**Product**
Seated back extension and abdominal machine with a weight stack, for commercial gyms.

**Who needs it and why**
Gyms want one station that trains the lower back and the abdomen. Members of all sizes must set it up alone.

**Use**
- Users up to 150 kg; seat top 500 to 650 mm above the floor.
- At least 80° of arm travel in each exercise, with resistance through the whole stroke.
- Load selectable from 10 kg or less to at least 90 kg, in steps of 7.5 kg or less.
- At least six start angles, no more than 20° apart, set with one hand and no more than 30 N.

**Place and duty**
- Indoors, among sweat and disinfectant; 1,000 strokes a day for ten years. Wearing parts can be replaced with hand tools.
- Stands on a level rubber floor without floor bolts.
- Takes no more than 1.7 × 1.7 m, moving parts included, and 1.8 m in height.
- Comes apart into sections that pass a 1 m doorway.
- Complete machine no more than 250 kg.

**Safety**
- ISO 20957 parts 1 and 2, studio class.
- At least 25 mm for fingers where moving parts pass the frame within reach.

**Business**
- 400 a year.
- Works cost no more than €1,200; no more than €25,000 for tools that only this machine uses. Small parts may share tools with the rest of our range.
- We are a gym equipment maker with a general fabrication and machining shop, a finishing line and an upholstery room. Outside suppliers offer castings, forgings, extrusions, composites, all the usual plastics and rubber processes, plating and standard components.

---

## What the user puts into it

The stack is 13 plates, a top plate and a stem, about 94 kg. If the cable never pulls at more than 271 mm from the pivot, full load is 94 × 9.81 × 0.271 = 250 Nm. I rate the arm at 290 Nm to allow for friction. With the roller 345 mm from the pivot, that is 840 N from the back or chest. The seat carries 1,500 N; the foot bars and lumbar roller each take 1,000 N.

## Options weighed

| Question | Chosen | Alternative | Why it loses |
|---|---|---|---|
| Tower position | Beside the user | Behind the arm's swing | 1.53 m plus a 0.26 m deep tower is 1.79 m; the limit is 1.7 m |
| Resistance both ways | Symmetric cam, cable fixed at its middle | Round sector, cable led off one side | At 245 mm radius, 80° the wrong way pays out 342 mm of slack; a second cable would be needed |
| Cable ratio | 1:1 | 2:1, half the lift | 90 kg of resistance needs 180 kg of plates |
| Start angle | Spring pin in a plate | Friction clamp at the same radius | 2.8 kN of grip at friction 0.15 needs 18.6 kN of clamping |
| End stops | Act on the arm | Act on the shaft | The arm can be set 96° further back, so a shaft stop allowing 102° would let it swing into the lumbar post |

## One cable for two exercises

The cam hangs plumb with the cable's eye 246 mm below the pivot. Two guide pulleys stand rim to rim 415 mm below the pivot. Whichever way the cam turns, the eye moves away from them and draws up cable.

The price is a dead centre. The cable's lever is zero at rest, 173 mm at 20° and 245 mm at 60°, so the stroke starts light. Placing the guides high helps: at the post pulley's height, 650 mm below the pivot, the lever at 20° would be 128 mm. Past about 65° the cable lies on a curved track.

From the guides the cable runs low, under the post pulley and round a flat one, then up inside the right upright and over to the stack. The seven pulleys have a 108 mm pitch diameter, 18.6 times the 5.8 mm cable. The cable is specified to break at 8.9 kN or more, against 0.9 kN of load.

## A start angle that one hand can set

The arm turns on its own bearings beside an index plate welded to the shaft. A 12 mm plunger at 104 mm radius locks them: 290 / 0.104 = 2.8 kN, or 25 MPa in shear and, 11 mm out from the barrel, about 180 MPa in bending. Eight holes stand 16° apart.

The plunger's spring has 1.2 mm wire and nine active coils of 14.8 mm mean diameter, so its rate is 0.70 N/mm. It is 56 mm long when free, fitted at 35 mm and squeezed another 15 mm, which takes 25 N. A 9.7 kg counterweight, centred 209 mm behind the pivot, gives 20 Nm to balance the arm and roller, so the freed arm should stay put.

A fixed rubber stop at 185 mm radius takes 290 / 0.185 = 1.6 kN. Its 25 mm peg carries this 45 mm out from the stop's plate: 72 Nm, which is 48 MPa at the root and a pull of 6.3 kN on the M10 screw. The stop limits the arm to 158° in all, and the roller ends about 65 mm above the seat.

## Carrying a load that hangs beside the frame

The user sits 541 mm from the post's front bearing, so the shaft bends with 840 × 0.541 = 454 Nm. At 40 mm diameter that is 72 MPa; at 30 mm it would be 171 MPa, reversed over years of strokes. The 57 × 3 mm roller spindle sees 840 × 0.402 = 338 Nm at the arm's face, or 52 MPa.

With the arm upright, the post's foot takes 840 × 1.07 = 899 Nm. Flat oval tube, 100 × 50 × 4 mm, carries this at 44 MPa. The base tube and low tie also have 4 mm walls, because their saddle joint bends the tie's wall. I estimate 150 MPa beside that weld, more than it bears for 3.65 million full-load strokes: a gusset has to be worked out, then tested. The tower's uprights have 2 mm walls to save weight. If the right one took the post's whole 899 Nm at its low window, where its section modulus is only 6.2 cm³, it would see 145 MPa; yield is 235 MPa. Fatigue at the window's corners, the shaft's collar fillet and the index plate's weld has yet to be worked out. Other frame ovals have 2.5 mm walls.

Tower, pivot frame, seat frame, upper tie and footrest bolt together for delivery. Crush tubes stop the M10 bolts from flattening the hollow sections.

## A stack that lines up with its pin

Stem holes of 14 mm and plate holes of 10.5 mm allow a 10 mm pin 2.25 mm of error. Over 13 pitches that is 0.17 mm each, so the plates are faced to 29 mm rather than left as rolled. Bush lips set the pitch at 31 mm.

The longest abdominal stroke lifts the stack about 600 mm. The rods give 728 mm, which leads to a 1,620 mm tower. They are 19 × 3 mm tube, with 78% of a solid bar's stiffness at 53% of its weight; a plug welded into the foot takes the screw.

## Making 400 a year

The tooling limit settles the covers and knobs. Shrouds are flat ABS bent hot, and knobs are turned from rod. Plastic and rubber moulds are kept for small parts that the range shares.

| Pieces | Material | Process | What it asks of the shape |
|---|---|---|---|
| Frame tubes | Mild steel S235 | Sawn, coped or bent, MIG welded, powder coated | Few sections; vents in closed hollows |
| Brackets, flanges, cam | S235 | Laser cut, bent or rolled, tapped | Few thicknesses; generous radii |
| Shaft, bearing housings, hubs | S355 | Turned; shaft journals and cam hub bore finished after welding | Bearing seats clear of welds |
| Index plate | S355 | Laser cut, drilled, zinc plated | One flat blank |
| Stack plates | S235 | Sawn bar, faced, drilled, powder coated | Bush lands masked |
| Guide rods | S355 | Drawn tube, tapped plug welded in, ground, hard chromed | Plain cylinder |
| Stem, selector pin, plunger | C45 | Turned, zinc plated | Chamfered noses |
| Pulleys; plate bushes | PA6-GF30; acetal | Injection moulded; pulley seats bored | Even walls, draft |
| Shoes, grips, buffers | Rubber | Compression moulded | Only small undercuts |
| Header | Stainless 304 | Laser cut, rolled, polished | One curvature |
| Seat | Plywood, foam, artificial leather | Routed, moulded, stretched and stapled | Rounded edges |

Bearings (6908, 6006 and 6002), screws, key, cable ends and rivet nuts are bought.

## Order of assembly

1. Weld and coat the frames; fit shoes, caps, bearings and rods.
2. Bolt the frames together.
3. Pass buffers and plates through the 65 mm gap over the rods and lower them. Add the stem and rod retainer.
4. Thread the cable, then fit shaft, cam, pulleys and stop.
5. Fit the balanced arm, rollers and seat.
6. Close the tower and insert the selector pin.

## Against the brief

- **Users, 150 kg:** met by calculation. The seat straps are 10 mm thick and see 84 MPa if the whole load falls on one corner; at 5 mm they would see 338 MPa, and yield is 235 MPa. That case is still to be tested.
- **Seat height:** met, 575 mm at the middle, within 500 to 650 mm. The fit for small and tall members has to be tried.
- **Travel:** met from three holes back and five forward, which leave 80° or more, up to 118° and 152°. The stops don't follow the chosen start, so a user can go further than intended; stops that do follow it must be designed.
- **Resistance throughout:** missed; the first 20° are light. Nor is there a stop at the middle, so a released arm swings through and lifts the stack the other way. A stop set for either exercise must rest the cam 20° to that side, on a longer cable; 98° back and 132° forward remain, and its strength has to be worked out.
- **Load:** met, about 8 to 94 kg in 6.6 kg steps, against 10, 90 and 7.5 kg.
- **Start angles:** met, eight at 16° against six at 20°. The spring takes 25 of the 30 N by calculation; friction has to be measured. Once the cam rests at 20°, only two leave 80° back and four 80° forward; whether six must is a question for the buyer.
- **Footprint and height:** met, about 1.53 × 1.52 m and 1.62 m, within 1.7 m and 1.8 m.
- **Doorway:** met; the pivot frame is the widest section at 885 mm, under 1 m.
- **Mass:** not shown; the machine as drawn is estimated at 246 of the 250 kg. A fourteenth plate would add 6.7 kg, 2.5 mm walls on the tower's uprights 4.3 kg and solid guide rods 2.6 kg, which makes 260 kg. The 4 kg left must cover cable, powder, the middle stop, the stops that follow the start, the pulley guards, the larger hub and the gusset; that sum has to be worked out with them.
- **Finger gaps:** missed, because the five low pulleys turn 2 mm from fixed parts. Fixed guards must cover them; the cable leans over the guide pulleys as the cam turns, so the guards' openings have to be worked out. The other gaps are wide enough, except behind the post: there the cam plate turns 10 mm from the bearing housing's rear face, though the cam's hub leaves that groove only 3.5 mm deep; the hub must grow to 72 mm to close it. At the end stop a pin passes 35 mm from the stop's plate, and the index plate turns 30 mm from the bearing housing's face; with the arm 20 mm nearer the post, these would be 15 and 10 mm. The counterweight passes the peg at 27.5 mm.
- **Standing free:** to be tested. The post's foot can lift in the abdominal stroke, leaving the low tie to carry the load. Foot loads and the tie's stress must be calculated first.
- **ISO 20957, ten-year duty, service with hand tools:** to be tested, once the low tie's saddle joint has its gusset, and fatigue and the standard's raised static loads have been worked out. Pulley bearings press out and the cable has 40 mm of take-up. Its eye swings steel on steel, so it needs grease, and a new sleeve with each cable. Resistance to sweat and disinfectant isn't shown: ABS can crack, so the covers need trials.
- **Works cost and tooling:** not costed against €1,200 and €25,000; that must be done before release. Stock tube, bent-sheet covers, turned knobs and shared moulds serve them.

The model that follows doesn't yet have the middle stop, the stops that follow the start, the pulley guards, the larger hub or the gusset. All hold up its release, because they keep members from being hurt.

design.py (build123d, millimetres) builds the pieces and their assembly, and ends with product, the parts list, where each made piece names the folder of its shop programs. Part 1 of 3:

FILE: design.py
"""Seated back extension and abdominal machine. The user faces -x; the weight tower stands at +y, on the user's right."""
from math import asin, cos, degrees, radians, sin, tan

from build123d import *


# Tube and plate
OVAL_W, OVAL_H, WALL = 100, 50, 2.5
HALF = OVAL_H / 2
BASE_WALL, POST_PLATE = 4, (180, 64)  # pivot post and base tube meet with 900 Nm, which a plate spreads
COPE, SADDLE = 13, 18  # how far the ears of a coped or saddled end reach round the next tube
SHEET, THIN, THICK = 3, 5, 10
SOLE, SHOE_WALL, SHOE_H = 8, 6, 15
FOOT, TOWER_FOOT = (160, 85), (215, 110)
FOOT_TOP = SOLE + THIN
FLANGE, FLANGE_T, BOLT_PITCH = (205, 60), 15, 170
CAP_T, CAP_DEPTH = 3, 14

# Seat frame
RAIL_Z, RAIL_R, REAR_LEG_X = 60, 200, 880
LUMBAR_X, LUMBAR_Z, LUMBAR_TILT = 1138, 617, 18
SEAT_POST_X, SEAT_POST_L, SEAT_POST_LEAN = 620, 378, 6
SEAT_TILT, BEAM_NOSE = 3, 130
LEG_TOP, FOOTREST_SLOPE, FOOTREST_BOLTS_X = 231, 16, 20
BAR_X, BAR_D, BAR_L = (-150, 178), 50, 560
GRIP_D, GRIP_L, GRIP_END, GRIP_RIBS = 63, 185, 5, 16
SLEEVE_D, VENT_D = 18, 6.6  # crush tubes for the frame bolts, vents for welding

# Pads
HIDE = 1.5
SEAT_X, SEAT_L, SEAT_W, SEAT_BOW, BOARD_T, FOAM_T = 76, 455, 325, 22, 15, 42
SEAT_SCREWS, STRAP, HEM, STAPLES = (240, 200), (80, 240), 20, 24
ROLLER_D, ROLLER_EDGE, ROLLER_SKIRT, PLEATS = 160, 18, 25, 22
ARM_ROLLER_L, LUMBAR_ROLLER_L, DISC_D = 620, 250, 112
SPINDLE_D, SPINDLE_WALL, AXLE_D = 57, 3, 32
ARM_CORE, LUMBAR_CORE, CORE_SHORT = (63, 2), (40, 3), 5  # PVC pipe: outside, wall; it ends short of the discs
EAR_H, EAR_R, EAR_W, EAR_TAPER = 90, 36, 108, 12

# Tower
TOWER_X, TOWER_Y, TOWER_SPAN, TOWER_H = 365, 1100, 650, 1585
UPRIGHT_W, UPRIGHT_H, UPRIGHT_WALL, SPLAY = 150, 60, 2, 20
CROSS_W, CROSS_H, CROSS_R = 80, 60, 5
TOP_CROSS_Z = 1405
SHROUD_T, SHROUD_Y, SHROUD_Z, SHROUD_RETURN = 3, -92, (100, 1475), 30
SLOT_W, SLOT_Z, NOTCH = 58, (122, 796), (190, 275)
CLAMP_Z, TAB, TAB_HOLE = (435, 840, 1245), 42, 27
REAR_Z, REAR_HEM, REAR_CLAMP_Z = 25, 14, range(70, 1511, 360)  # the rear shroud
CLIP_Z, CLIP_H, CLIP_ARC = 615, 62, 50
PLACARD, PLACARD_Z = (430, 180), 1380
HEADER_R, HEADER_ARC, HEADER_T, HEADER_Y, HEADER_Z, HEADER_H = 870, 39, 1.5, -127, 1527, 180
HEADER_SCREW_ARC, HEADER_SCREW_PITCH, NAMEPLATE = 11, 58, (325, 82)
ARCH_R = 2700
HEAD_HALF, COVER_SCREW_ARC, STAY_T, CABLE_HOLE, RIVET_HEAD = 210, 3, 6, 25, 1

# Weight stack
PLATE, PLATES, PINNED = (305, 100, 29), 13, 7
FACED = 1  # comes off the rolled bar, so that the pitch holds to 0.1
ROD_D, ROD_HOLE, ROD_PITCH, ROD_LEAD, ROD_GAP = 19, 19.5, 127, 2, 65  # the plates go on through the gap over the rods
RETAINER_W, RETAINER_SCREWS, ROD_GRIP = 170, 100, 18
ROD_BORE, ROD_PLUG = 13, 40  # the rods are tube; a plug in the foot takes the screw
BUSH_D, BUSH_LIP, BUSH_L, BARB_ROOM = 23, 2, 17, (25, 16.5)
BUFFER_D, BUFFER_H = 60, 40
STEM_D, STEM_BORE, STEM_HEAD, STEM_TIP = 24, 25, 85, 30
BOLT_IN, TAKE_UP = 20, 40  # the cable bolt in the stem, and how much further it can go
PIN_HOLE, STEM_HOLE = 10.5, 14  # the stem's holes take up 2 mm of error in the height of the stack
PIN_D, PIN_L, PIN_STUD, MAGNET = 10, 85, 22, (15, 3)
PIN_KNOB, KNOB_NECK = (24, 24), 19  # leaves a finger's room each side in the slot, and rises 25 behind the shroud
TETHER_D, TETHER_AT, TETHER_ROOT = 3, 8, 15

# Ties and pivot frame
TIE_W, TIE_H, TIE_WALL, TIE_Z, TIE_R, TIE_OFF = 30, 60, 2, 335, 150, -15
PIVOT_X, PIVOT_Z, BASE_Y, BASE_END, BASE_LEG_X, POST_TOP = 960, 820, 585, 1060, 960, 965
SHAFT_D, COLLAR_D, SHAFT_FILLET, JOURNAL_PLAY = 40, 46, 0.6, 0.02  # g6 journals slide into their bearings
PIVOT_BEARING, NOSE_BEARING, PULLEY_BEARING = (40, 47, 62, 12), (30, 38, 55, 13), (15, 20.4, 32, 9)  # 6908, 6006, 6002: bore, inner ring, outside, width
SEAT_TIGHT, FLOAT = 0.01, 0.5  # the second seat is deeper by FLOAT, so the balls aren't preloaded
HUB_PLAY = 0.05  # the cam's seat is f7, so the bearings pass over it
HOUSING_D, HOUSING_L, HOUSING_BORE = 72, 100, 48  # its seats lie clear of the welds
KEY, KEY_DEPTH = (56, 12, 8), (5, 3.3)  # DIN 6885 A; depth in shaft and hub

# Arm and pop pin
ARM_Y, ARM_ANGLE, ARM_TOP, ARM_TAIL, ROLLER_AT, ROLLER_GAP = 427, 140, 468, 158, 345, 14
ARM_HUB_Y, ARM_HUB_D, INDEX_Y = 395, 64, 495  # the index plate turns a finger's room from the post's housing
ARM_HUB_L, ARM_HUB_NECK, MOUTH_D, RECESS, O_RING = 91, 68, 56, 17, (52, 2)
CAP_GROOVE, CAP_RECESS = (O_RING[0] + 0.8, 2.6, -6.5), (44, 12)  # root, width, place; room for the screw head
WEIGHT_R, WEIGHT_T, WEIGHT_BACK, WEIGHT_PITCH = 95, 75, 12, 150
INDEX_R, INDEX_FROM, INDEX_ARC = 124, 63, 144
PIN_AT, INDEX_HOLE, INDEX_STEP, INDEX_HOLES = 104, 13, 16, range(-1, 7)
LIMIT_AT, LIMIT_D, LIMIT_PLAY = 70, 22, 1
STOP_AT, STOP_ANGLE, STOP_Y, TAIL_PIN_IN = 185, 27, 515, 30  # the arm's stop keeps its roller off seat and lumbar roller from every hole
PEG_D, PEG_THREAD, BUMPER_D, BUMPER_L = 25, 22, 50, 55  # leaves a finger's room where the counterweight passes
PLUNGER_D, PULL = 12, 15
BARREL_D, BARREL_L, BARREL_GUIDE, BARREL_GAP = 25, 103, 40, 6
NUT_IN, NUT_OUT, KNOB_D, KNOB_L = 23, 8, 52, 42
SOCKET, STUD, RELIEF = 8, 18, (6.2, 2)  # the plunger's end in its knob
DRIVER_SLOT = (1.2, 2.5)  # width, depth, as ISO 4766 M8: holds plunger and selector pin while their knobs are tightened

# Cam and cable
CAM_R, CAM_OFF, CAM_ARC, CAM_CORNER, CAM_FLANK = 335, 75, 98, 60, 30  # it hangs plumb, and winds the cable either way
GROOVE_W, GROOVE_DEPTH, TRACK_T, RIM_W, HUB_D, HUB_L = 14, 25, 3, 32, 65, 65
EYE_AT, EYE_SLEEVE, EYE_L = 246, 12, 45
CABLE_D, CABLE_Y, RISER_X = 5.8, 657, 705
PULLEY_D, PULLEY_W, PULLEY_R, SPACER_L = 120, 20, 54, 7.5
PULLEY_TIGHT, PULLEY_LIP = 0.08, 2  # the bearing is pressed into the nylon, against a lip
SPACER_D, SPACER_BORE, SPIGOT_L = 20, 10.4, 4
POST_PULLEY_X, BRACKET_R, BRACKET_REACH = 885, 62, 60
GUIDE_Z, GUIDE_H, GUIDE_EAR, TOP_PULLEY_Z = 405, 100, 50, 1500  # the cable hangs plumb under the pivot, between two guide pulleys rim to rim
GUARD_R, GUARD_T, FLAT_PLATE_R, WINDOW_H = 64, 2, 78, 130
KEEPER_GAP, KEEPER_W = 2, 24  # too near the rim for the cable to pass

# Worked out
RAIL_TOP = RAIL_Z + HALF
STACK_Y = TOWER_Y + 10
STACK_Z = RAIL_Z + CROSS_H / 2 + BUFFER_H
PLATE_PITCH = PLATE[2] + BUSH_LIP
CROSS_L = TOWER_SPAN - UPRIGHT_H / cos(radians(SPLAY)) + 2 * (STACK_Y - TOWER_Y) * tan(radians(SPLAY))
UPRIGHT_L = TOWER_H - FOOT_TOP
ROUND_AT = (UPRIGHT_W - UPRIGHT_H) / 2
ROD_Z = RAIL_Z - CROSS_H / 2 + WALL
ROD_L = TOP_CROSS_Z - CROSS_H / 2 - ROD_GAP - ROD_Z
RETAINER_Z = ROD_Z + ROD_L - ROD_GRIP
LIFT = RETAINER_Z - STACK_Z - (PLATES + 1) * PLATE_PITCH
STEM_L = STEM_TIP + PLATES * PLATE_PITCH + STEM_HEAD
STEM_THREAD = BOLT_IN + TAKE_UP + 3
STEM_Z = STACK_Z + PLATE[2] / 2 - STEM_TIP
LOW_TIE_Y = (OVAL_W / 2 + THIN + FLANGE_T, STACK_Y - CROSS_W / 2 - FLANGE_T)
CHEEK = SPACER_L + PULLEY_BEARING[3] / 2  # from a pulley's middle to the plate that carries it
CABLE_Z = RAIL_TOP + THICK + SPACER_L + GUARD_T + CHEEK
LOW_PULLEY_Z = CABLE_Z + PULLEY_R
POST_HOUSING_Y = BASE_Y - HOUSING_L / 2
POST_FOOT = RAIL_TOP + THICK
SHAFT_Y = ARM_HUB_Y + RECESS + 1
COLLAR = (ARM_HUB_Y + ARM_HUB_L - SHAFT_Y, POST_HOUSING_Y - SHAFT_Y)
CAM_SEAT = POST_HOUSING_Y + HOUSING_L - SHAFT_Y
SHAFT_L = CAM_SEAT + HUB_L - 1
KEY_AT = CAM_SEAT + HUB_L / 2 - 1
STOP_OFF = 2 * degrees(asin((BUMPER_D + LIMIT_D) / 4 / STOP_AT))  # from the bumper to a pin that meets it
SWING_RANGE = (ARM_ANGLE - 180 - STOP_ANGLE + STOP_OFF, ARM_ANGLE - STOP_ANGLE - STOP_OFF)
TAIL_PIN_AT = STOP_AT - ARM_TAIL - THIN
SPINDLE_L = OVAL_H + ROLLER_GAP + ARM_ROLLER_L + 3  # from 3 behind the arm to the end disc
REAR_R = TOWER_SPAN / 2 / sin(radians(SPLAY)) + UPRIGHT_W / 2 + RIVET_HEAD  # the rear shroud lies square on both splayed uprights
REAR_Y = REAR_R - TOWER_SPAN / 2 / tan(radians(SPLAY))
NOSE = BARREL_GAP + THICK
SPRING_AT, NUT_AT, KNOB_AT = BARREL_GUIDE + 5, BARREL_L - NUT_IN, BARREL_L + NUT_OUT + 3
STUD_AT = KNOB_AT + SOCKET
START_RANGE = (INDEX_HOLES[0] * INDEX_STEP - degrees(LIMIT_PLAY / LIMIT_AT), INDEX_HOLES[-1] * INDEX_STEP + degrees(LIMIT_PLAY / LIMIT_AT))
COVER_Z = HEADER_Z + HEADER_H / 2

# Where a piece's own z axis points
FRONT, BACK, RIGHT, DOWN = Rot(X=90), Rot(X=-90), Rot(Y=90), Rot(X=180)
UPRIGHT = Rot(Y=-90)  # stands a tube on its start
ON_FLOOR = (Align.CENTER, Align.CENTER, Align.MIN)
CUT = Mode.SUBTRACT

SEAT_POST = Pos(SEAT_POST_X, 0, RAIL_TOP) * Rot(Y=SEAT_POST_LEAN)
BEAM = SEAT_POST * Pos(Z=SEAT_POST_L) * Rot(Y=SEAT_TILT - SEAT_POST_LEAN) * Pos(Z=HALF)
BEAM_L = BEAM_NOSE + (LUMBAR_X - HALF - BEAM.position.X) / cos(radians(SEAT_TILT))
FOOTREST = Pos(Z=LEG_TOP) * Rot(Y=FOOTREST_SLOPE)
LUMBAR = Pos(LUMBAR_X, 0, LUMBAR_Z) * Rot(Y=-LUMBAR_TILT)
TOWER = Pos(TOWER_X, TOWER_Y)
LEFT_UPRIGHT, RIGHT_UPRIGHT = (TOWER * Pos(X=side * TOWER_SPAN / 2) * Rot(Z=-side * SPLAY) for side in (-1, 1))
TIE_FLANGE = RIGHT_UPRIGHT * Pos(UPRIGHT_H / 2, TIE_OFF, TIE_Z) * RIGHT
FRONT_ROUND = (RIGHT_UPRIGHT * Pos(Y=-ROUND_AT)).position - TOWER.position
TAB_ROOT = Pos(FRONT_ROUND) * Rot(Z=SHROUD_RETURN) * Pos(X=-UPRIGHT_H / 2)
EYE = Pos(Y=-EYE_AT)
STOP = Rot(Z=STOP_ANGLE) * Pos(X=STOP_AT)
GUIDE_X = (-PULLEY_R, PULLEY_D + KEEPER_GAP - PULLEY_R)
RAIL_BOLTS = [(TOWER_X + s * BOLT_PITCH / 2, RAIL_Z) for s in (-1, 1)] + [(LUMBAR_X, TIE_Z + s * BOLT_PITCH / 2) for s in (-1, 1)]
RAIL_VENTS = [(SEAT_POST_X, y, RAIL_TOP) for y in (-15, 15)]  # under the seat post
FOOTREST_VENT = (20, 0, -HALF)
FOOT_WINDOW = (Pos(LOW_PULLEY_Z - FOOT_TOP, -32), 112, 13.5)  # place, width, depth
TOP_WINDOW = (Pos(TOP_PULLEY_Z - FOOT_TOP), 80, WALL + 1)


# ---------------------------------------------------------------- shared shapes

def ring(d, bore, length, align=ON_FLOOR):
    with BuildPart() as part:
        Cylinder(d / 2, length, align=align)
        if bore:
            Hole(bore / 2)
    return part.part


def turned(profile):
    """A (radius, z) outline, revolved."""
    with BuildPart() as part:
        with BuildSketch(Plane.XZ):
            with BuildLine():
                Polyline(profile, close=True)
            make_face()
        revolve(axis=Axis.Z)
    return part.part


def blind(d, depth, thread=0, thread_depth=0):
    """The room of a drilled hole from z = 0 downward, with its thread at the major diameter."""
    mouth = [(thread / 2, 0), (thread / 2, -thread_depth), (d / 2, -thread_depth)] if thread else [(d / 2, 0)]
    return turned([(0, 0), *mouth, (d / 2, -depth), (0, -depth - 0.3 * d)])


def slotted_pin(profile):
    """A turned pin with a screwdriver slot across its nose, where the profile starts."""
    with BuildPart() as part:
        add(turned(profile))
        with Locations((0, 0, profile[0][1])):
            Box(PLUNGER_D, *DRIVER_SLOT, align=ON_FLOOR, mode=CUT)
    return part.part


def oval_tube(length, start=0, end=0, coped=(False, False), w=OVAL_W, h=OVAL_H, wall=WALL):
    """Flat oval tube along x. Its ends are bevelled by start and end; a coped one fits round a crossing tube."""
    with BuildPart() as part:
        with BuildSketch(Plane.YZ.offset(-w)):
            SlotOverall(w, h)
            SlotOverall(w - 2 * wall, h - 2 * wall, mode=CUT)
        extrude(amount=length + 2 * w)
        for joint, cope in zip((Rot(Y=start) * Rot(Z=180), Pos(X=length) * Rot(Y=end)), coped):
            split(bisect_by=Plane(joint * Pos(X=COPE * cope) * RIGHT), keep=Keep.BOTTOM)
            if cope:
                with BuildSketch(Plane(joint * Pos(X=HALF))):
                    SlotOverall(OVAL_W, OVAL_H, rotation=90)
                extrude(amount=h, both=True, mode=CUT)
    return part.part


def saddled_tube(length, *saddles, wall=WALL):
    """Flat oval tube whose ends at the x in saddles fit against a round of the tube's own height."""
    before, after = (SADDLE * (x in saddles) for x in (0, length))
    with BuildPart() as part:
        with Locations((-before, 0)):
            add(oval_tube(before + length + after, wall=wall))
        with Locations(*[Pos(X=x + (HALF if x else -HALF)) * FRONT for x in saddles]):
            Cylinder(HALF, 2 * OVAL_W, mode=CUT)
    return part.part


def bent_line(*points, radius):
    with BuildLine() as line:
        FilletPolyline(*points, radius=radius)
    return line.wire()


def bowed_line(radius, arc, crown=0, way=90):
    """An arc that bulges toward the angle way; the middle lies crown inside the origin."""
    with BuildLine() as line:
        CenterArc(Vector(-radius, 0).rotate(Axis.Z, way), radius - crown, way - arc / 2, arc)
    return line.wire()


def strip(line, thickness, width):
    """Sheet bent along a centre line in XY, as wide as width about z = 0."""
    with BuildPart() as part:
        with BuildSketch():
            trace(line.edges(), line_width=thickness)
        extrude(amount=width / 2, both=True)
    return part.part


def plate(size, thickness, corner, holes=()):
    """A rectangular blank with holes (x, y, diameter)."""
    with BuildPart() as part:
        with BuildSketch():
            RectangleRounded(*size, corner)
            for x, y, d in holes:
                with Locations((x, y)):
                    Circle(d / 2, mode=CUT)
        extrude(amount=thickness)
    return part.part


def foot_plate(size):
    with BuildPart() as part:
        with BuildSketch():
            SlotOverall(*size, rotation=90)
            Circle(4, mode=CUT)  # vents the leg
        extrude(amount=THIN)
    return part.part


def shoe(size):
    with BuildPart() as part:
        with BuildSketch():
            SlotOverall(size[0] + 2 * SHOE_WALL, size[1] + 2 * SHOE_WALL, rotation=90)
        extrude(amount=SHOE_H)
        fillet(part.edges().group_by(Axis.Z)[-1], 4)
        with BuildSketch(Plane.XY.offset(SOLE)):
            SlotOverall(size[0] - 1.2, size[1] - 1.2, rotation=90)  # stretches over the plate
        extrude(amount=SHOE_H, mode=CUT)
    return part.part


def tube_cap(w, h, wall=WALL):
    """A ribbed plug whose flange lies on the tube's end, z = 0."""
    with BuildPart() as part:
        with BuildSketch():
            SlotOverall(w, h, rotation=90)
        extrude(amount=CAP_T)
        fillet(part.edges().group_by(Axis.Z)[-1], 2)
        with BuildSketch():
            SlotOverall(w - 2 * wall + 0.7, h - 2 * wall + 0.7, rotation=90)  # squeezed by the tube
        extrude(amount=-CAP_DEPTH, taper=1)
        with BuildSketch(Plane.XY.offset(-CAP_DEPTH / 2)):
            SlotOverall(w - 2 * wall + 1.2, h - 2 * wall + 1.2, rotation=90)
        extrude(amount=-2, taper=15)
        with BuildSketch(Plane.XY.offset(-CAP_DEPTH)):
            SlotOverall(w - 2 * wall - 5, h - 2 * wall - 5, rotation=90)
        extrude(amount=CAP_DEPTH, taper=1, mode=CUT)
    return part.part


# ---------------------------------------------------------------- feet, caps, flanges

def make_foot_plate():
    return foot_plate(FOOT)


def make_tower_foot_plate():
    return foot_plate(TOWER_FOOT)


def make_shoe():
    return shoe(FOOT)


def make_tower_shoe():
    return shoe(TOWER_FOOT)


def make_tube_cap():
    return tube_cap(OVAL_W, OVAL_H)


def make_base_cap():
    return tube_cap(OVAL_W, OVAL_H, BASE_WALL)


def make_upright_cap():
    return tube_cap(UPRIGHT_W, UPRIGHT_H, UPRIGHT_WALL)


def make_flange():
    return plate(FLANGE, FLANGE_T, 15, [(-BOLT_PITCH / 2, 0, 10), (BOLT_PITCH / 2, 0, 10), (0, 0, 20)])


# ---------------------------------------------------------------- seat frame

def rail_line():
    return bent_line((HALF - COPE, 0, RAIL_Z), (LUMBAR_X, 0, RAIL_Z), (LUMBAR_X, 0, LUMBAR_Z + 12), radius=RAIL_R)


def make_main_rail():
    with BuildPart() as part:
        with BuildSketch(Plane.YZ.offset(HALF - COPE)), Locations((0, RAIL_Z)):
            SlotOverall(OVAL_W, OVAL_H)
            SlotOverall(OVAL_W - 2 * WALL, OVAL_H - 2 * WALL, mode=CUT)
        sweep(path=rail_line())
        split(bisect_by=Plane(LUMBAR), keep=Keep.BOTTOM)
        with BuildSketch():
            SlotOverall(OVAL_W, OVAL_H, rotation=90)
        extrude(amount=LEG_TOP, mode=CUT)
        with Locations(*[Pos(x, 0, z) * FRONT for x, z in RAIL_BOLTS]):
            Hole(SLEEVE_D / 2)
        with Locations(*RAIL_VENTS):
            Hole(VENT_D / 2)
    return part.part


def make_rail_pad():  # a flat seat for a flange on the rail's round edge
    return plate((FLANGE[0], OVAL_H), THIN, 15, [(s * BOLT_PITCH / 2, 0, 11) for s in (-1, 1)])


def make_rail_sleeve():
    return ring(SLEEVE_D, 11, OVAL_W)


def make_footrest_sleeve():
    return ring(SLEEVE_D, 11, OVAL_H)


def make_tower_sleeve():
    return ring(SLEEVE_D, 11, CROSS_W)


def make_upright_sleeve():
    return ring(SLEEVE_D, 11, UPRIGHT_H)


def make_front_leg():
    return oval_tube(LEG_TOP - FOOT_TOP, end=FOOTREST_SLOPE)


def make_short_leg():
    return oval_tube(RAIL_Z - HALF - FOOT_TOP, coped=(False, True))


def make_seat_post():
    return oval_tube(SEAT_POST_L, -SEAT_POST_LEAN, SEAT_TILT - SEAT_POST_LEAN, (True, True))


def make_seat_beam():
    return oval_tube(BEAM_L, end=-SEAT_TILT, coped=(False, True))


def make_seat_strap():
    return plate(STRAP, THICK, 10, [(0, s * SEAT_SCREWS[1] / 2, 9) for s in (-1, 1)])

def make_leg_plate():
    return plate((BOLT_PITCH + 44, OVAL_W + 10), THICK, 25, [(s * BOLT_PITCH / 2, 0, 11) for s in (-1, 1)])


def make_footrest_beam():
    length = BAR_X[1] - BAR_X[0] - BAR_D
    with BuildPart() as part:
        add(saddled_tube(length, 0, length))
        with Locations((FOOTREST_BOLTS_X - BAR_X[0] - BAR_D / 2, 0)), GridLocations(BOLT_PITCH, 0, 2, 1):
            Hole(SLEEVE_D / 2)
        with Locations(Pos(FOOTREST_VENT) * DOWN):
            Hole(VENT_D / 2, 2 * WALL)
    return part.part


def make_foot_bar():
    return ring(BAR_D, BAR_D - 2 * WALL, BAR_L)


def make_foot_grip():
    """Ribbed rubber sleeve; the bar's end meets its floor at z = 0."""
    with BuildPart() as part:
        with Locations((0, 0, GRIP_END - GRIP_L)):
            Cylinder(GRIP_D / 2, GRIP_L, align=ON_FLOOR)
        fillet(part.edges().sort_by(Axis.Z)[-1], 2)
        with BuildSketch(Plane.XY.offset(GRIP_END)), PolarLocations(GRIP_D / 2 + 1, GRIP_RIBS):
            Circle(3)
        with BuildSketch():
            Circle(BAR_D / 2 - 0.75)  # stretches over the bar
        extrude(amount=-GRIP_L, mode=CUT)
    return part.part

def lumbar_bracket_line():
    x, y = LUMBAR_ROLLER_L / 2 + 1.5 * THIN, THIN / 2
    return bent_line((-x, EAR_H + EAR_R), (-x, y), (x, y), (x, EAR_H + EAR_R), radius=1.5 * THIN)


def make_lumbar_bracket():
    x, y = EAR_H + EAR_R * sin(radians(EAR_TAPER)), EAR_R * cos(radians(EAR_TAPER))
    with BuildPart() as part:
        add(strip(lumbar_bracket_line(), THIN, 2 * EAR_W))
        with BuildSketch(Plane.YZ):
            Polygon((0, -EAR_W / 2), (2 * THIN, -EAR_W / 2), (x, -y), (x, y), (2 * THIN, EAR_W / 2), (0, EAR_W / 2), align=None)
            with Locations((EAR_H, 0)):
                Circle(EAR_R)
                Circle(5.5, mode=CUT)
        extrude(amount=LUMBAR_ROLLER_L, both=True, mode=Mode.INTERSECT)
    return part.part


# ---------------------------------------------------------------- pads

def seat_outline(grow=0):
    x, y = SEAT_L / 2, SEAT_W / 2
    with BuildSketch() as outline:
        with BuildLine():
            ThreePointArc((SEAT_BOW - x, y), (-x, 0), (SEAT_BOW - x, -y))
            Polyline((SEAT_BOW - x, -y), (x, -y), (x, y), (SEAT_BOW - x, y))
        make_face()
        fillet(outline.vertices(), 40)
        if grow:
            offset(amount=grow)
    return outline.sketch


def seat_pad(grow=0):
    """The foam's shape, from the top of the board."""
    with BuildPart() as part:
        extrude(seat_outline(grow), FOAM_T + grow, dir=(0, 0, 1))
        fillet(part.edges().group_by(Axis.Z)[-1], 14 + grow)
    return part.part


def make_seat_board():
    with BuildPart() as part:
        extrude(seat_outline(), -BOARD_T, dir=(0, 0, 1))
        with GridLocations(*SEAT_SCREWS, 2, 2):
            Hole(5)
    return part.part


def make_seat_foam():
    return seat_pad()


def seat_hide(skirt):
    """The cover over the foam, hanging skirt below the top of the board."""
    with BuildPart() as part:
        add(seat_pad(HIDE))
        extrude(seat_outline(HIDE), -skirt, dir=(0, 0, 1))
        add(seat_pad(), mode=CUT)
        extrude(seat_outline(), -skirt, dir=(0, 0, 1), mode=CUT)
    return part.part


def make_seat_cover():
    """Its hem is pulled under board and backing, and stapled."""
    with BuildPart() as part:
        add(seat_hide(BOARD_T + HIDE))
        with BuildSketch(Plane.XY.offset(-BOARD_T - HIDE)):
            add(seat_outline(HIDE))
            add(seat_outline(-HEM), mode=CUT)
        extrude(amount=-HIDE)
    return part.part


def make_seat_backing():
    with BuildPart() as part:
        extrude(seat_outline(), HIDE, dir=(0, 0, 1))
        with BuildSketch(), GridLocations(SEAT_SCREWS[0], 0, 2, 1):
            RectangleRounded(STRAP[0] + 2, STRAP[1] + 2, 10)
        extrude(amount=HIDE, mode=CUT)
    return part.part


def roller_foam(length, core):
    with BuildPart() as part:
        Cylinder(ROLLER_D / 2 - HIDE, length - 2 * HIDE)
        fillet(part.edges().filter_by(GeomType.CIRCLE), ROLLER_EDGE - HIDE)
        Hole(core[0] / 2)
    return part.part


def roller_core(length, core):
    d, wall = core
    return ring(d, d - 2 * wall, length - 2 * CORE_SHORT, Align.CENTER)


def roller_cover(length):
    return ring(ROLLER_D, ROLLER_D - 2 * HIDE, length - 2 * ROLLER_SKIRT, Align.CENTER)


def make_arm_roller_foam():
    return roller_foam(ARM_ROLLER_L, ARM_CORE)


def make_arm_roller_core():
    return roller_core(ARM_ROLLER_L, ARM_CORE)


def make_arm_roller_cover():
    return roller_cover(ARM_ROLLER_L)


def make_lumbar_roller_foam():
    return roller_foam(LUMBAR_ROLLER_L, LUMBAR_CORE)


def make_lumbar_roller_core():
    return roller_core(LUMBAR_ROLLER_L, LUMBAR_CORE)


def make_lumbar_roller_cover():
    return roller_cover(LUMBAR_ROLLER_L)


def gathered_end(inset, depth):
    """The end of a roller with the pleats of its cover, from z = 0 down."""
    with BuildPart() as part:
        with Locations((0, 0, -depth)):
            Cylinder(ROLLER_D / 2 - inset, depth - inset, align=ON_FLOOR)
        fillet(part.edges().sort_by(Axis.Z)[-1], ROLLER_EDGE - inset)
        with Locations((0, 0, -12)), PolarLocations(ROLLER_D / 2 - 12, PLEATS):
            Torus(7, 4.5 - inset, rotation=(90, 0, 0))
    return part.part


def make_roller_end():
    with BuildPart() as part:
        add(gathered_end(0, ROLLER_SKIRT))
        add(gathered_end(HIDE, ROLLER_SKIRT + 1), mode=CUT)
        Hole(ARM_CORE[0] / 2 + 2)
    return part.part


def make_end_disc():
    return ring(DISC_D, 11, THIN)


def make_spindle_disc():
    return ring(DISC_D, SPINDLE_D + 0.3, SHEET)


def tapped_bar(d, length, thread, *ends):
    with BuildPart() as part:
        Cylinder(d / 2, length, align=ON_FLOOR)
        with Locations(*[Pos(Z=z) if z else DOWN for z in ends]):
            add(blind(thread - {8: 1.2, 10: 1.5}[thread], 32, thread, 25), mode=CUT)
    return part.part


def make_lumbar_axle():
    return tapped_bar(AXLE_D, LUMBAR_ROLLER_L, 10, 0, LUMBAR_ROLLER_L)


def make_spindle():
    return ring(SPINDLE_D, SPINDLE_D - 2 * SPINDLE_WALL, SPINDLE_L)


def make_spindle_plug():
    return ring(SPINDLE_D - 2 * SPINDLE_WALL - 0.3, 10, THICK)


# ---------------------------------------------------------------- tower

def rear_holes():
    """Where the rear shroud's rivet nuts enter an upright."""
    return [Pos(z - FOOT_TOP, UPRIGHT_W / 2) * BACK for z in REAR_CLAMP_Z]


def make_left_upright():
    with BuildPart() as part:
        add(oval_tube(UPRIGHT_L, w=UPRIGHT_W, h=UPRIGHT_H, wall=UPRIGHT_WALL))
        with Locations(*rear_holes()):
            Hole(3.5, depth=2 * WALL)
    return part.part


def make_right_upright():
    """The cable rises inside it, from a pulley in the outer window to one in the inner window."""
    with BuildPart() as part:
        add(make_left_upright())
        for side, (place, width, depth) in ((-1, FOOT_WINDOW), (1, TOP_WINDOW)):
            with BuildSketch(Plane.XY.offset(side * UPRIGHT_H / 2)), Locations(place):
                RectangleRounded(WINDOW_H, width, 9)
            extrude(amount=-side * depth, mode=CUT)
        with Locations((TIE_Z - FOOT_TOP, TIE_OFF)), GridLocations(BOLT_PITCH, 0, 2, 1):
            Hole(SLEEVE_D / 2)
    return part.part


def crossmember():
    with BuildPart() as part:
        with BuildSketch(Plane.YZ):
            RectangleRounded(CROSS_W, CROSS_H, CROSS_R)
            RectangleRounded(CROSS_W - 2 * WALL, CROSS_H - 2 * WALL, CROSS_R - WALL, mode=CUT)
        extrude(amount=CROSS_L, both=True)
        for side in (-1, 1):
            split(bisect_by=Plane(Pos(X=side * CROSS_L / 2) * Rot(Z=-side * SPLAY) * Rot(Y=side * 90)), keep=Keep.BOTTOM)
    return part.part


def make_bottom_crossmember():
    with BuildPart() as part:
        add(crossmember())
        with Locations((0, 0, CROSS_H / 2)), GridLocations(ROD_PITCH, 0, 2, 1):
            Hole(ROD_HOLE / 2, depth=2 * WALL)
            Hole(4.5)
        with Locations(*[Pos(X=s * BOLT_PITCH / 2) * FRONT for s in (-1, 1)]):
            Hole(SLEEVE_D / 2)
    return part.part


def retainer_holes():
    return [Pos(s * RETAINER_SCREWS / 2, -CROSS_W / 2) * FRONT for s in (-1, 1)]


def make_top_crossmember():
    with BuildPart() as part:
        add(crossmember())
        Hole(CABLE_HOLE / 2)  # passes the cable's bolt
        with Locations(*retainer_holes()):
            Hole(3.5, depth=2 * WALL)
    return part.part


def rod_retainer_line():
    """x runs rearward from the rods, y up from the middle of the top crossmember."""
    x, y = -CROSS_W / 2 - RIVET_HEAD - SHEET / 2, RETAINER_Z + SHEET / 2 - TOP_CROSS_Z
    return bent_line((x, 20), (x, y), (25, y), radius=2 * SHEET)


def make_rod_retainer():  # drops over the rods once the plates are on
    with BuildPart() as part:
        add(strip(rod_retainer_line(), SHEET, RETAINER_W))
        with BuildSketch(Plane.XZ):
            with Locations((CROSS_W / 2, 0)):
                SlotCenterToCenter(CROSS_W, CABLE_HOLE + 5)
            with GridLocations(0, ROD_PITCH, 1, 2):
                Circle(ROD_HOLE / 2)
        extrude(amount=RETAINER_W, mode=CUT)
        with Locations(*[Pos(Z=s * RETAINER_SCREWS / 2) * RIGHT for s in (-1, 1)]):
            Hole(3.25)
    return part.part


def on_arch(angle):
    """A place on the underside of the top cover, as the head plate sees it."""
    return Pos(Y=COVER_Z - ARCH_R) * Rot(Z=-angle) * Pos(Y=ARCH_R) * BACK


TOP_PULLEYS_X = (PULLEY_R, RISER_X - TOWER_X - PULLEY_R)


def head_plate_outline():
    with BuildSketch() as outline:
        with Locations((0, TOP_CROSS_Z + CROSS_H / 2)):
            Rectangle(2 * HEAD_HALF, 2 * HEADER_H, align=(Align.CENTER, Align.MIN))
        with Locations((0, COVER_Z - ARCH_R)):
            Circle(ARCH_R, mode=Mode.INTERSECT)
        with Locations((TOP_PULLEYS_X[1] + 18, TOP_PULLEY_Z)):
            RectangleRounded(2 * PULLEY_D, 80, 18, align=(Align.MAX, Align.CENTER))
        with Locations((-80, HEADER_Z)):
            SlotOverall(190, 110, mode=CUT)
    return outline.sketch


def make_head_plate():  # carries the top pulleys, header and cover
    with BuildPart() as part:
        extrude(head_plate_outline(), THICK, dir=(0, 0, 1))
        with Locations(*[(x, TOP_PULLEY_Z) for x in TOP_PULLEYS_X]):
            Hole(5)
        with Locations(*[Pos(Z=THICK / 2) * on_arch(s * COVER_SCREW_ARC) for s in (-1, 1)]):
            add(blind(4.2, 16, 5, 12), mode=CUT)
    return part.part


def make_foot_pulley_plate():
    """Stands in the upright's window and reaches forward as a kick guard; the pulley's axle is its origin."""
    low, high = -WINDOW_H / 2, WINDOW_H / 2
    with BuildPart() as part:
        with BuildSketch() as outline:
            Polygon((-80, low), (20, low), (20, high), (-28, high), (-28, 8), (-80, 8), align=None)
            fillet(outline.vertices().group_by(Axis.X)[0], 20)
            Circle(5, mode=CUT)
        extrude(amount=THICK)
    return part.part


def make_shroud_tab():
    return plate((TAB, TAB), THIN, 2, [(TAB / 2 - TAB_HOLE, 0, 5)])


def make_shroud_clamp():
    return plate((26, 60), GUARD_T, 4, [(0, 0, 5.5)])


def upright_clip_line():
    return bowed_line(UPRIGHT_H / 2, CLIP_ARC, -SHROUD_T / 2, -90)


def make_upright_clip():
    """The black tab on the right upright's nose."""
    return strip(upright_clip_line(), SHROUD_T, CLIP_H)


def shroud_line():
    end = (TAB_ROOT * Pos(-4, -(THIN + SHROUD_T) / 2)).position
    y = SHROUD_Y + SHROUD_T / 2
    x = end.X - (end.Y - y) / tan(radians(SHROUD_RETURN))
    return bent_line((-end.X, end.Y), (-x, y), (x, y), (end.X, end.Y), radius=26)


def tab_places():
    """Each tab's middle, z outward; those on the left are those on the right, turned over."""
    right = TAB_ROOT * Pos(X=-TAB / 2) * FRONT
    return [Pos(Z=z) * turn * right for turn in (Rot(Y=180), Rot()) for z in CLAMP_Z]


def clamp_places():
    return [place * Pos(TAB / 2 - TAB_HOLE, 0, THIN / 2 + SHROUD_T) for place in tab_places()]


def make_front_shroud():
    with BuildPart() as part:
        with Locations((0, 0, sum(SHROUD_Z) / 2)):
            add(strip(shroud_line(), SHROUD_T, SHROUD_Z[1] - SHROUD_Z[0]))
        with BuildSketch(Plane.XZ):
            with Locations((0, sum(SLOT_Z) / 2)):
                SlotOverall(SLOT_Z[1] - SLOT_Z[0], SLOT_W, rotation=90)
            with Locations(NOTCH):
                RectangleRounded(2 * NOTCH[0], 2 * NOTCH[1], 25, align=(Align.MIN, Align.MAX))
        extrude(amount=-2 * SHROUD_Y, mode=CUT)
        with Locations(*clamp_places()):
            Hole(3.5, depth=SHROUD_T)
    return part.part


def rear_shroud_line():
    return bowed_line(REAR_R, 2 * (SPLAY + degrees(REAR_HEM / REAR_R)), -SHROUD_T / 2)


def rear_clamp_places():
    """On the rear shroud's outside, z outward."""
    return [Pos(0, -REAR_R, z) * Rot(Z=-s * SPLAY) * Pos(Y=REAR_R + SHROUD_T) * BACK for s in (-1, 1) for z in REAR_CLAMP_Z]


def make_rear_shroud():  # bowed for stiffness, and too near the floor for a hand to pass
    with BuildPart() as part:
        with Locations((0, 0, REAR_Z + COVER_Z / 2)):
            add(strip(rear_shroud_line(), SHROUD_T, COVER_Z))
        with BuildSketch(Plane.XZ), Locations((0, COVER_Z - ARCH_R)):
            Circle(ARCH_R - 1)
        extrude(amount=REAR_Y, both=True, mode=Mode.INTERSECT)
        with Locations(*rear_clamp_places()):
            Hole(3.5, depth=2 * SHROUD_T)
    return part.part


def make_placard():
    return plate(PLACARD, 1, 22)


def on_header(angle, z=0):
    """A place on the header's face, z outward."""
    return Pos(0, HEADER_R, z) * Rot(Z=angle) * Pos(Y=-HEADER_R) * FRONT


HEADER_SCREWS = [on_header(s * HEADER_SCREW_ARC, t * HEADER_SCREW_PITCH / 2) for s in (-1, 1) for t in (-1, 1)]


def header_line():
    return bowed_line(HEADER_R, HEADER_ARC, HEADER_T / 2, -90)


def make_header():
    with BuildPart() as part:
        add(strip(header_line(), HEADER_T, 2 * HEADER_H))
        for side in (-1, 1):
            with BuildSketch(Plane.XZ), Locations((0, side * (HEADER_H / 2 - ARCH_R))):
                Circle(ARCH_R - 0.5)
            extrude(amount=HEADER_H, both=True, mode=Mode.INTERSECT)
        with Locations(*HEADER_SCREWS):
            Hole(3.5, depth=2 * HEADER_T)
    return part.part


def nameplate_line():
    return bowed_line(HEADER_R, HEADER_ARC, -HEADER_T / 2, -90)


def make_nameplate():
    with BuildPart() as part:
        add(strip(nameplate_line(), HEADER_T, HEADER_H))
        with BuildSketch(Plane.XZ):
            SlotOverall(*NAMEPLATE)
        extrude(amount=HEADER_H, both=True, mode=Mode.INTERSECT)
    return part.part


def header_bracket_line():
    toe, heel = ((on_header(HEADER_SCREW_ARC) * Pos(x, 0, -HEADER_T - STAY_T / 2 - 0.25)).position for x in (-20, 20))
    return bent_line(toe, heel, (heel.X, STACK_Y - CHEEK - THICK - TOWER_Y - HEADER_Y), radius=1.5 * STAY_T)


def make_header_bracket():
    with BuildPart() as part:
        add(strip(header_bracket_line(), STAY_T, HEADER_SCREW_PITCH + 26))
        with Locations(*HEADER_SCREWS[2:]):
            Hole(3, depth=2 * STAY_T)
    return part.part


def top_cover_line():
    return bowed_line(ARCH_R, 12.3, -SHROUD_T / 2)


def make_top_cover():
    """Arched in XY; z runs forward from the header's face."""
    with BuildPart() as part:
        add(strip(top_cover_line(), SHROUD_T, HEADER_R))
        with BuildSketch(Plane.XZ):
            with Locations((0, -HEADER_R)):
                Circle(HEADER_R + 1)
            with Locations((0, HEADER_Y - REAR_Y + REAR_R)):
                Circle(REAR_R + SHROUD_T, mode=Mode.INTERSECT)
        extrude(amount=HEADER_H, both=True, mode=Mode.INTERSECT)
        with Locations(*[Pos(0, -COVER_Z, TOWER_Y + HEADER_Y - STACK_Y + CHEEK + THICK / 2) * on_arch(s * COVER_SCREW_ARC) for s in (-1, 1)]):
            Hole(3)
    return part.part


# ---------------------------------------------------------------- weight stack

def stack_plate(cross_hole):
    """The lands that the bushes' lips bear on are masked, so that no powder adds to the pitch."""
    with BuildPart() as part:
        with BuildSketch(Plane.YZ), Locations((0, FACED / 2)):
            RectangleRounded(PLATE[1], PLATE[2] + FACED, 2)
        extrude(amount=PLATE[0] / 2, both=True)
        split(bisect_by=Plane.XY.offset(PLATE[2] / 2), keep=Keep.BOTTOM)
        Hole(STEM_BORE / 2)
        with Locations(*[Pos(s * ROD_PITCH / 2, 0, -PLATE[2] / 2) * DOWN for s in (-1, 1)]):
            Hole(BUSH_D / 2)
            add(blind(*BARB_ROOM), mode=CUT)
        with Locations(FRONT):
            Hole(cross_hole / 2)
    return part.part


def make_weight_plate():
    return stack_plate(PIN_HOLE)


def make_top_plate():
    return stack_plate(PIN_D)


def bush_bore():
    return [(ROD_HOLE / 2, -BUSH_L), (ROD_HOLE / 2 + 0.2, BUSH_LIP)]


def make_plate_bush():
    """Its two barbed legs snap into the wider part of the plate's hole; the rod then keeps them there."""
    r, barb = BUSH_D / 2 - 0.05, BARB_ROOM[1] - PLATE[2] - 0.1
    with BuildPart() as part:
        add(turned([*bush_bore(), (r + 6, BUSH_LIP), (r + 6, 0), (r, 0), (r, barb), (r + 0.75, barb), (r + 0.75, barb - 0.5), (r - 0.4, -BUSH_L)]))
        with BuildSketch(Plane.XY.offset(-BUSH_L)), PolarLocations(r - 0.5, 2):
            Rectangle(4, 2.4)
        extrude(amount=12, taper=1, mode=CUT)
    return part.part


def make_guide_rod():
    with BuildPart() as part:
        add(ring(ROD_D, ROD_BORE, ROD_L))
        chamfer(part.edges().filter_by(GeomType.CIRCLE).group_by(SortBy.RADIUS)[-1], ROD_LEAD)
    return part.part


def make_rod_plug():
    return tapped_bar(ROD_BORE - 0.2, ROD_PLUG, 8, 0)


def make_buffer():
    with BuildPart() as part:
        add(ring(BUFFER_D, ROD_HOLE, BUFFER_H))
        fillet(part.edges().filter_by(GeomType.CIRCLE).group_by(SortBy.RADIUS)[-1], 4)
    return part.part


def make_selector_stem():
    r = STEM_D / 2
    with BuildPart() as part:
        add(turned([(0, 0), (r - 5, 0), (r, 14), (r, STEM_L), (0, STEM_L)]))
        for k in range(PLATES + 1):
            with Locations(Pos(Z=STEM_TIP + k * PLATE_PITCH) * FRONT):
                Hole((STEM_HOLE if k < PLATES else PIN_D) / 2)
        with Locations((0, 0, STEM_L)):
            add(blind(10.2, STEM_THREAD + 5, 12, STEM_THREAD), mode=CUT)
    return part.part


def selector_pin_profile():
    """The shoulder at z = 0 clamps the magnet in the knob."""
    r = PIN_D / 2
    return [(0, -PIN_L), (r - 2, -PIN_L), (r, 4 - PIN_L), (r, 0), (4, 0), (4, PIN_STUD - 1), (3, PIN_STUD), (0, PIN_STUD)]


def make_selector_pin():
    return slotted_pin(selector_pin_profile())


def selector_knob_profile():
    neck, r, length = KNOB_NECK / 2, PIN_KNOB[0] / 2, PIN_KNOB[1]
    return [(0, 0), (neck, 0), (neck, length - 7), (r, length - 5), (r, length - 1.5), (r - 1.5, length), (0, length)]


def make_selector_knob():
    with BuildPart() as part:
        add(turned(selector_knob_profile()))
        Cylinder(MAGNET[0] / 2 + 0.25, MAGNET[1], align=ON_FLOOR, mode=CUT)
        Hole(4)  # M8
        with Locations((0, 0, TETHER_AT)):
            add(ring(PIN_KNOB[0], TETHER_ROOT, TETHER_D), mode=CUT)  # for the tether's loop
    return part.part

# ---------------------------------------------------------------- ties and pivot frame

def make_low_tie():  # as thick as the base tube, whose saddle bends its wall in the abdominal stroke
    return oval_tube(LOW_TIE_Y[1] - LOW_TIE_Y[0], wall=BASE_WALL)


def upper_tie_line():
    """Leaves the splayed upright square to its face."""
    start, knee = ((TIE_FLANGE * Pos(Z=FLANGE_T + z)).position for z in (0, 90))
    return bent_line(start, knee, (LUMBAR_X, knee.Y, TIE_Z), (LUMBAR_X, LOW_TIE_Y[0], TIE_Z), radius=TIE_R)


def make_upper_tie():
    with BuildPart() as part:
        with BuildSketch(Plane(TIE_FLANGE * Pos(Z=FLANGE_T) * Rot(Z=90))):
            RectangleRounded(TIE_W, TIE_H, 2 * TIE_WALL)
            RectangleRounded(TIE_W - 2 * TIE_WALL, TIE_H - 2 * TIE_WALL, TIE_WALL, mode=CUT)
        sweep(path=upper_tie_line())
    return part.part


def make_base_tube():
    return saddled_tube(BASE_END - TOWER_X - OVAL_W / 2, 0, wall=BASE_WALL)


def make_post_plate():
    return plate(POST_PLATE, THICK, 20)


def make_pivot_post():
    with BuildPart() as part:
        add(oval_tube(POST_TOP - POST_FOOT, wall=BASE_WALL))
        with Locations((PIVOT_Z - POST_FOOT, 0)):
            Hole(HOUSING_D / 2 + 0.1)
    return part.part

def bearing_seat(size, mouth, depth, way):
    """(radius, z) from the lead-in at z = mouth to the bore; the shoulder touches the outer ring only."""
    r = (size[2] - SEAT_TIGHT) / 2
    return [(x, mouth + way * z) for x, z in ((r + 0.5, 0), (r, 1.5), (r, depth), (r - 3, depth), (r - 3, depth + 1), (HOUSING_BORE / 2, depth + 1))]


def housing_ends():
    """Outside and inside of each end, from its face inward."""
    r, width = HOUSING_D / 2, PIVOT_BEARING[3]
    return [([(r - 1, z), (r, z + way)], bearing_seat(PIVOT_BEARING, z, depth, way)) for z, depth, way in ((0, width, 1), (HOUSING_L, width + FLOAT, -1))]


def housing(ends):
    (out1, in1), (out2, in2) = ends
    return turned([*out1, *out2[::-1], *in2, *in1[::-1]])


def make_bearing_housing():
    return housing(housing_ends())


def make_bearing_spacer():  # the housing's bore keeps it within reach of the shaft's chamfer
    return ring(COLLAR_D, SHAFT_D + 1, HOUSING_L - 2 * PIVOT_BEARING[3])


def make_stop_plate():  # from the post's face out to the stop, in the arm's shadow
    with BuildPart() as part:
        with BuildSketch():
            with Locations((0, 107)):
                RectangleRounded(OVAL_W - OVAL_H, 64, 5)
            with Locations(STOP):
                Circle(BUMPER_D / 2 - 3)
            make_hull()
            with Locations(STOP):
                Circle(5.5, mode=CUT)
        extrude(amount=THICK)
    return part.part


def stop_peg_profile():
    r, head = PEG_D / 2, PEG_D / 2 + 4
    return [(0, 0), (r - 1, 0), (r, 1), (r, BUMPER_L), (head, BUMPER_L), (head, BUMPER_L + 3), (0, BUMPER_L + 3)]


def make_stop_peg():  # its head keeps the bumper on
    with BuildPart() as part:
        add(turned(stop_peg_profile()))
        with Locations(DOWN):
            add(blind(8.5, PEG_THREAD + 6, 10, PEG_THREAD), mode=CUT)
    return part.part


def make_bumper():
    return ring(BUMPER_D, PEG_D - 1, BUMPER_L)


def pulley_bracket_line():
    x, y = BRACKET_REACH - THIN / 2, -CHEEK - THIN / 2
    return bent_line((-BRACKET_R, y), (x, y), (x, BASE_Y + HALF - CABLE_Y), radius=1.5 * THIN)


def make_pulley_bracket():
    r, flare = BRACKET_R, 45
    with BuildPart() as part:
        add(strip(pulley_bracket_line(), THIN, 4 * r))
        with BuildSketch(Plane.XZ):
            with BuildLine():
                CenterArc((0, 0), r, 90, 180)
                Polyline((0, -r), (2 * r, -r), (2 * r, r + flare), (flare, r + flare))
                RadiusArc((flare, r + flare), (0, r), flare)
            make_face()
            Circle(5.5, mode=CUT)
        extrude(amount=r, mode=Mode.INTERSECT)
    return part.part


def guide_bracket_line():
    x, y, post = (GUIDE_H - THIN) / 2, -CHEEK - THIN / 2, BASE_Y + HALF - CABLE_Y
    return bent_line((-x, post), (-x, y), (x, y), (x, post), radius=1.5 * THIN)


def make_guide_bracket():  # a channel on the post, x upward, with an ear for each guide pulley
    axles = [(0, -x) for x in GUIDE_X]
    with BuildPart() as part:
        add(strip(guide_bracket_line(), THIN, 2 * PULLEY_D))
        with BuildSketch(Plane.XZ):
            Rectangle(2 * PULLEY_D, OVAL_W - OVAL_H)
            SlotCenterPoint((0, -sum(GUIDE_X) / 2), axles[0], GUIDE_EAR)
            with Locations(*axles):
                Circle(5.5, mode=CUT)
        extrude(amount=PULLEY_D, mode=Mode.INTERSECT)
    return part.part


def make_flat_pulley_plate():
    """From the flat pulley's axle to the middle of the base tube."""
    with BuildPart() as part:
        with BuildSketch():
            Circle(FLAT_PLATE_R)
            Rectangle(2 * FLAT_PLATE_R, CABLE_Y + PULLEY_R - BASE_Y - 5, align=(Align.CENTER, Align.MAX))
            Circle(5, mode=CUT)
        extrude(amount=THICK)
    return part.part


def guard_line(heel):
    x, y = PULLEY_D / 2 + KEEPER_GAP + GUARD_T / 2, GUARD_T / 2
    return bent_line((-heel, y), (x, y), (x, 1 - 2 * CHEEK), radius=1.5 * GUARD_T)


def make_pulley_guard():
    """A disc with a finger that keeps the cable in the groove."""
    with BuildPart() as part:
        add(strip(guard_line(GUARD_R), GUARD_T, 3 * GUARD_R))
        with BuildSketch(Plane.XZ):
            Circle(GUARD_R)
            split(bisect_by=Plane.YZ.offset(PULLEY_D / 2 - 1), keep=Keep.BOTTOM)
            Rectangle(2 * GUARD_R, 16, align=(Align.MIN, Align.CENTER))
            Circle(5.5, mode=CUT)
        extrude(amount=GUARD_R, both=True, mode=Mode.INTERSECT)
    return part.part


def make_cable_keeper():  # the same finger, clamped under a pulley's bolt
    with BuildPart() as part:
        add(strip(guard_line(KEEPER_W / 2), GUARD_T, KEEPER_W))
        with Locations(FRONT):
            Hole(5.25)
    return part.part


def pulley_seat(stock=0):
    """(radius, z) from the lead-in down to the lip; the moulding leaves stock for boring."""
    r, half = (PULLEY_BEARING[2] - PULLEY_TIGHT) / 2, PULLEY_BEARING[3] / 2
    return [(r + 0.5 - stock / 2, half + PULLEY_LIP), (r - stock / 2, half), (r - stock, -half)]


def make_pulley(stock=0):
    """A worn bearing is pressed out through the lip's hole."""
    r, w, seat, hub = PULLEY_D / 2, PULLEY_W / 2, PULLEY_BEARING[2] / 2, PULLEY_BEARING[3] / 2 + PULLEY_LIP
    with BuildPart() as part:
        with BuildSketch(Plane.XZ):
            with BuildLine():
                Polyline((PULLEY_R - 1.5, 2.9), (r, w - 3), (r, w), (r - 1, w), (r - 13, 3), (r - 14, 2), (seat + 5, 2), (seat + 4, 3),
                         (seat + 3.5, hub), *pulley_seat(stock), (seat - PULLEY_LIP, PULLEY_LIP - hub),
                         (seat - PULLEY_LIP, -hub), (seat + 3.5, -hub), (seat + 4, -3), (seat + 5, -2),
                         (r - 14, -2), (r - 13, -3), (r - 1, -w), (r, -w), (r, 3 - w), (PULLEY_R - 1.5, -2.9))
                ThreePointArc((PULLEY_R - 1.5, -2.9), (PULLEY_R - CABLE_D / 2, 0), (PULLEY_R - 1.5, 2.9))
            make_face()
        revolve(axis=Axis.Z)
    return part.part


def pulley_spacer_profile():
    """The spigot, below z = 0, is pressed into the bearing, so that pulley and spacers go in as one."""
    r = (PULLEY_BEARING[0] + SEAT_TIGHT) / 2
    return [(SPACER_BORE / 2, -SPIGOT_L), (r - 0.3, -SPIGOT_L), (r, 0.8 - SPIGOT_L), (r, 0), (SPACER_D / 2, 0), (SPACER_D / 2, SPACER_L), (SPACER_BORE / 2, SPACER_L)]


def make_pulley_spacer():
    return turned(pulley_spacer_profile())


def make_guard_spacer():  # under the flat pulley's lower guard
    return ring(16, SPACER_BORE, SPACER_L)


# ---------------------------------------------------------------- shaft and cam

def shaft_ends():
    """The arm's end and the cam's, each from its face to the fillet at the collar."""
    nose, r, step = (NOSE_BEARING[0] - JOURNAL_PLAY) / 2, (SHAFT_D - JOURNAL_PLAY) / 2, NOSE_BEARING[3] - 1
    seat = (SHAFT_D - HUB_PLAY) / 2
    return ([(nose - 1, 0), (nose, 1), (nose, step), (r - 2, step), (r, step + 3), (r, COLLAR[0])],
            [(r - 2, SHAFT_L), (seat, SHAFT_L - 3), (seat, CAM_SEAT + 1), (r, CAM_SEAT), (r, COLLAR[1])])


def make_shaft():
    arm_end, cam_end = shaft_ends()
    with BuildPart() as part:
        add(turned([(0, 0), *arm_end, *[(COLLAR_D / 2, z) for z in COLLAR], *cam_end[::-1], (0, SHAFT_L)]))
        roots = part.edges().filter_by(GeomType.CIRCLE).group_by(SortBy.RADIUS)[-2]
        fillet(roots.filter_by_position(Axis.Z, *COLLAR), SHAFT_FILLET)
        with Locations(DOWN, Pos(Z=SHAFT_L)):
            add(blind(8.5, 30, 10, 24), mode=CUT)
        with BuildSketch(Plane.YZ.offset(SHAFT_D / 2 - KEY_DEPTH[0])), Locations((0, KEY_AT)):
            SlotOverall(*KEY[:2], rotation=90)
        extrude(amount=KEY[2], mode=CUT)
    return part.part


def make_retaining_washer():
    return ring(NOSE_BEARING[1], 11, THIN)


def make_hub_washer():
    return ring(SHAFT_D + 12, 11, THIN)


def index_holes():
    return [Rot(Z=-k * INDEX_STEP) * Pos(X=-PIN_AT) for k in INDEX_HOLES]
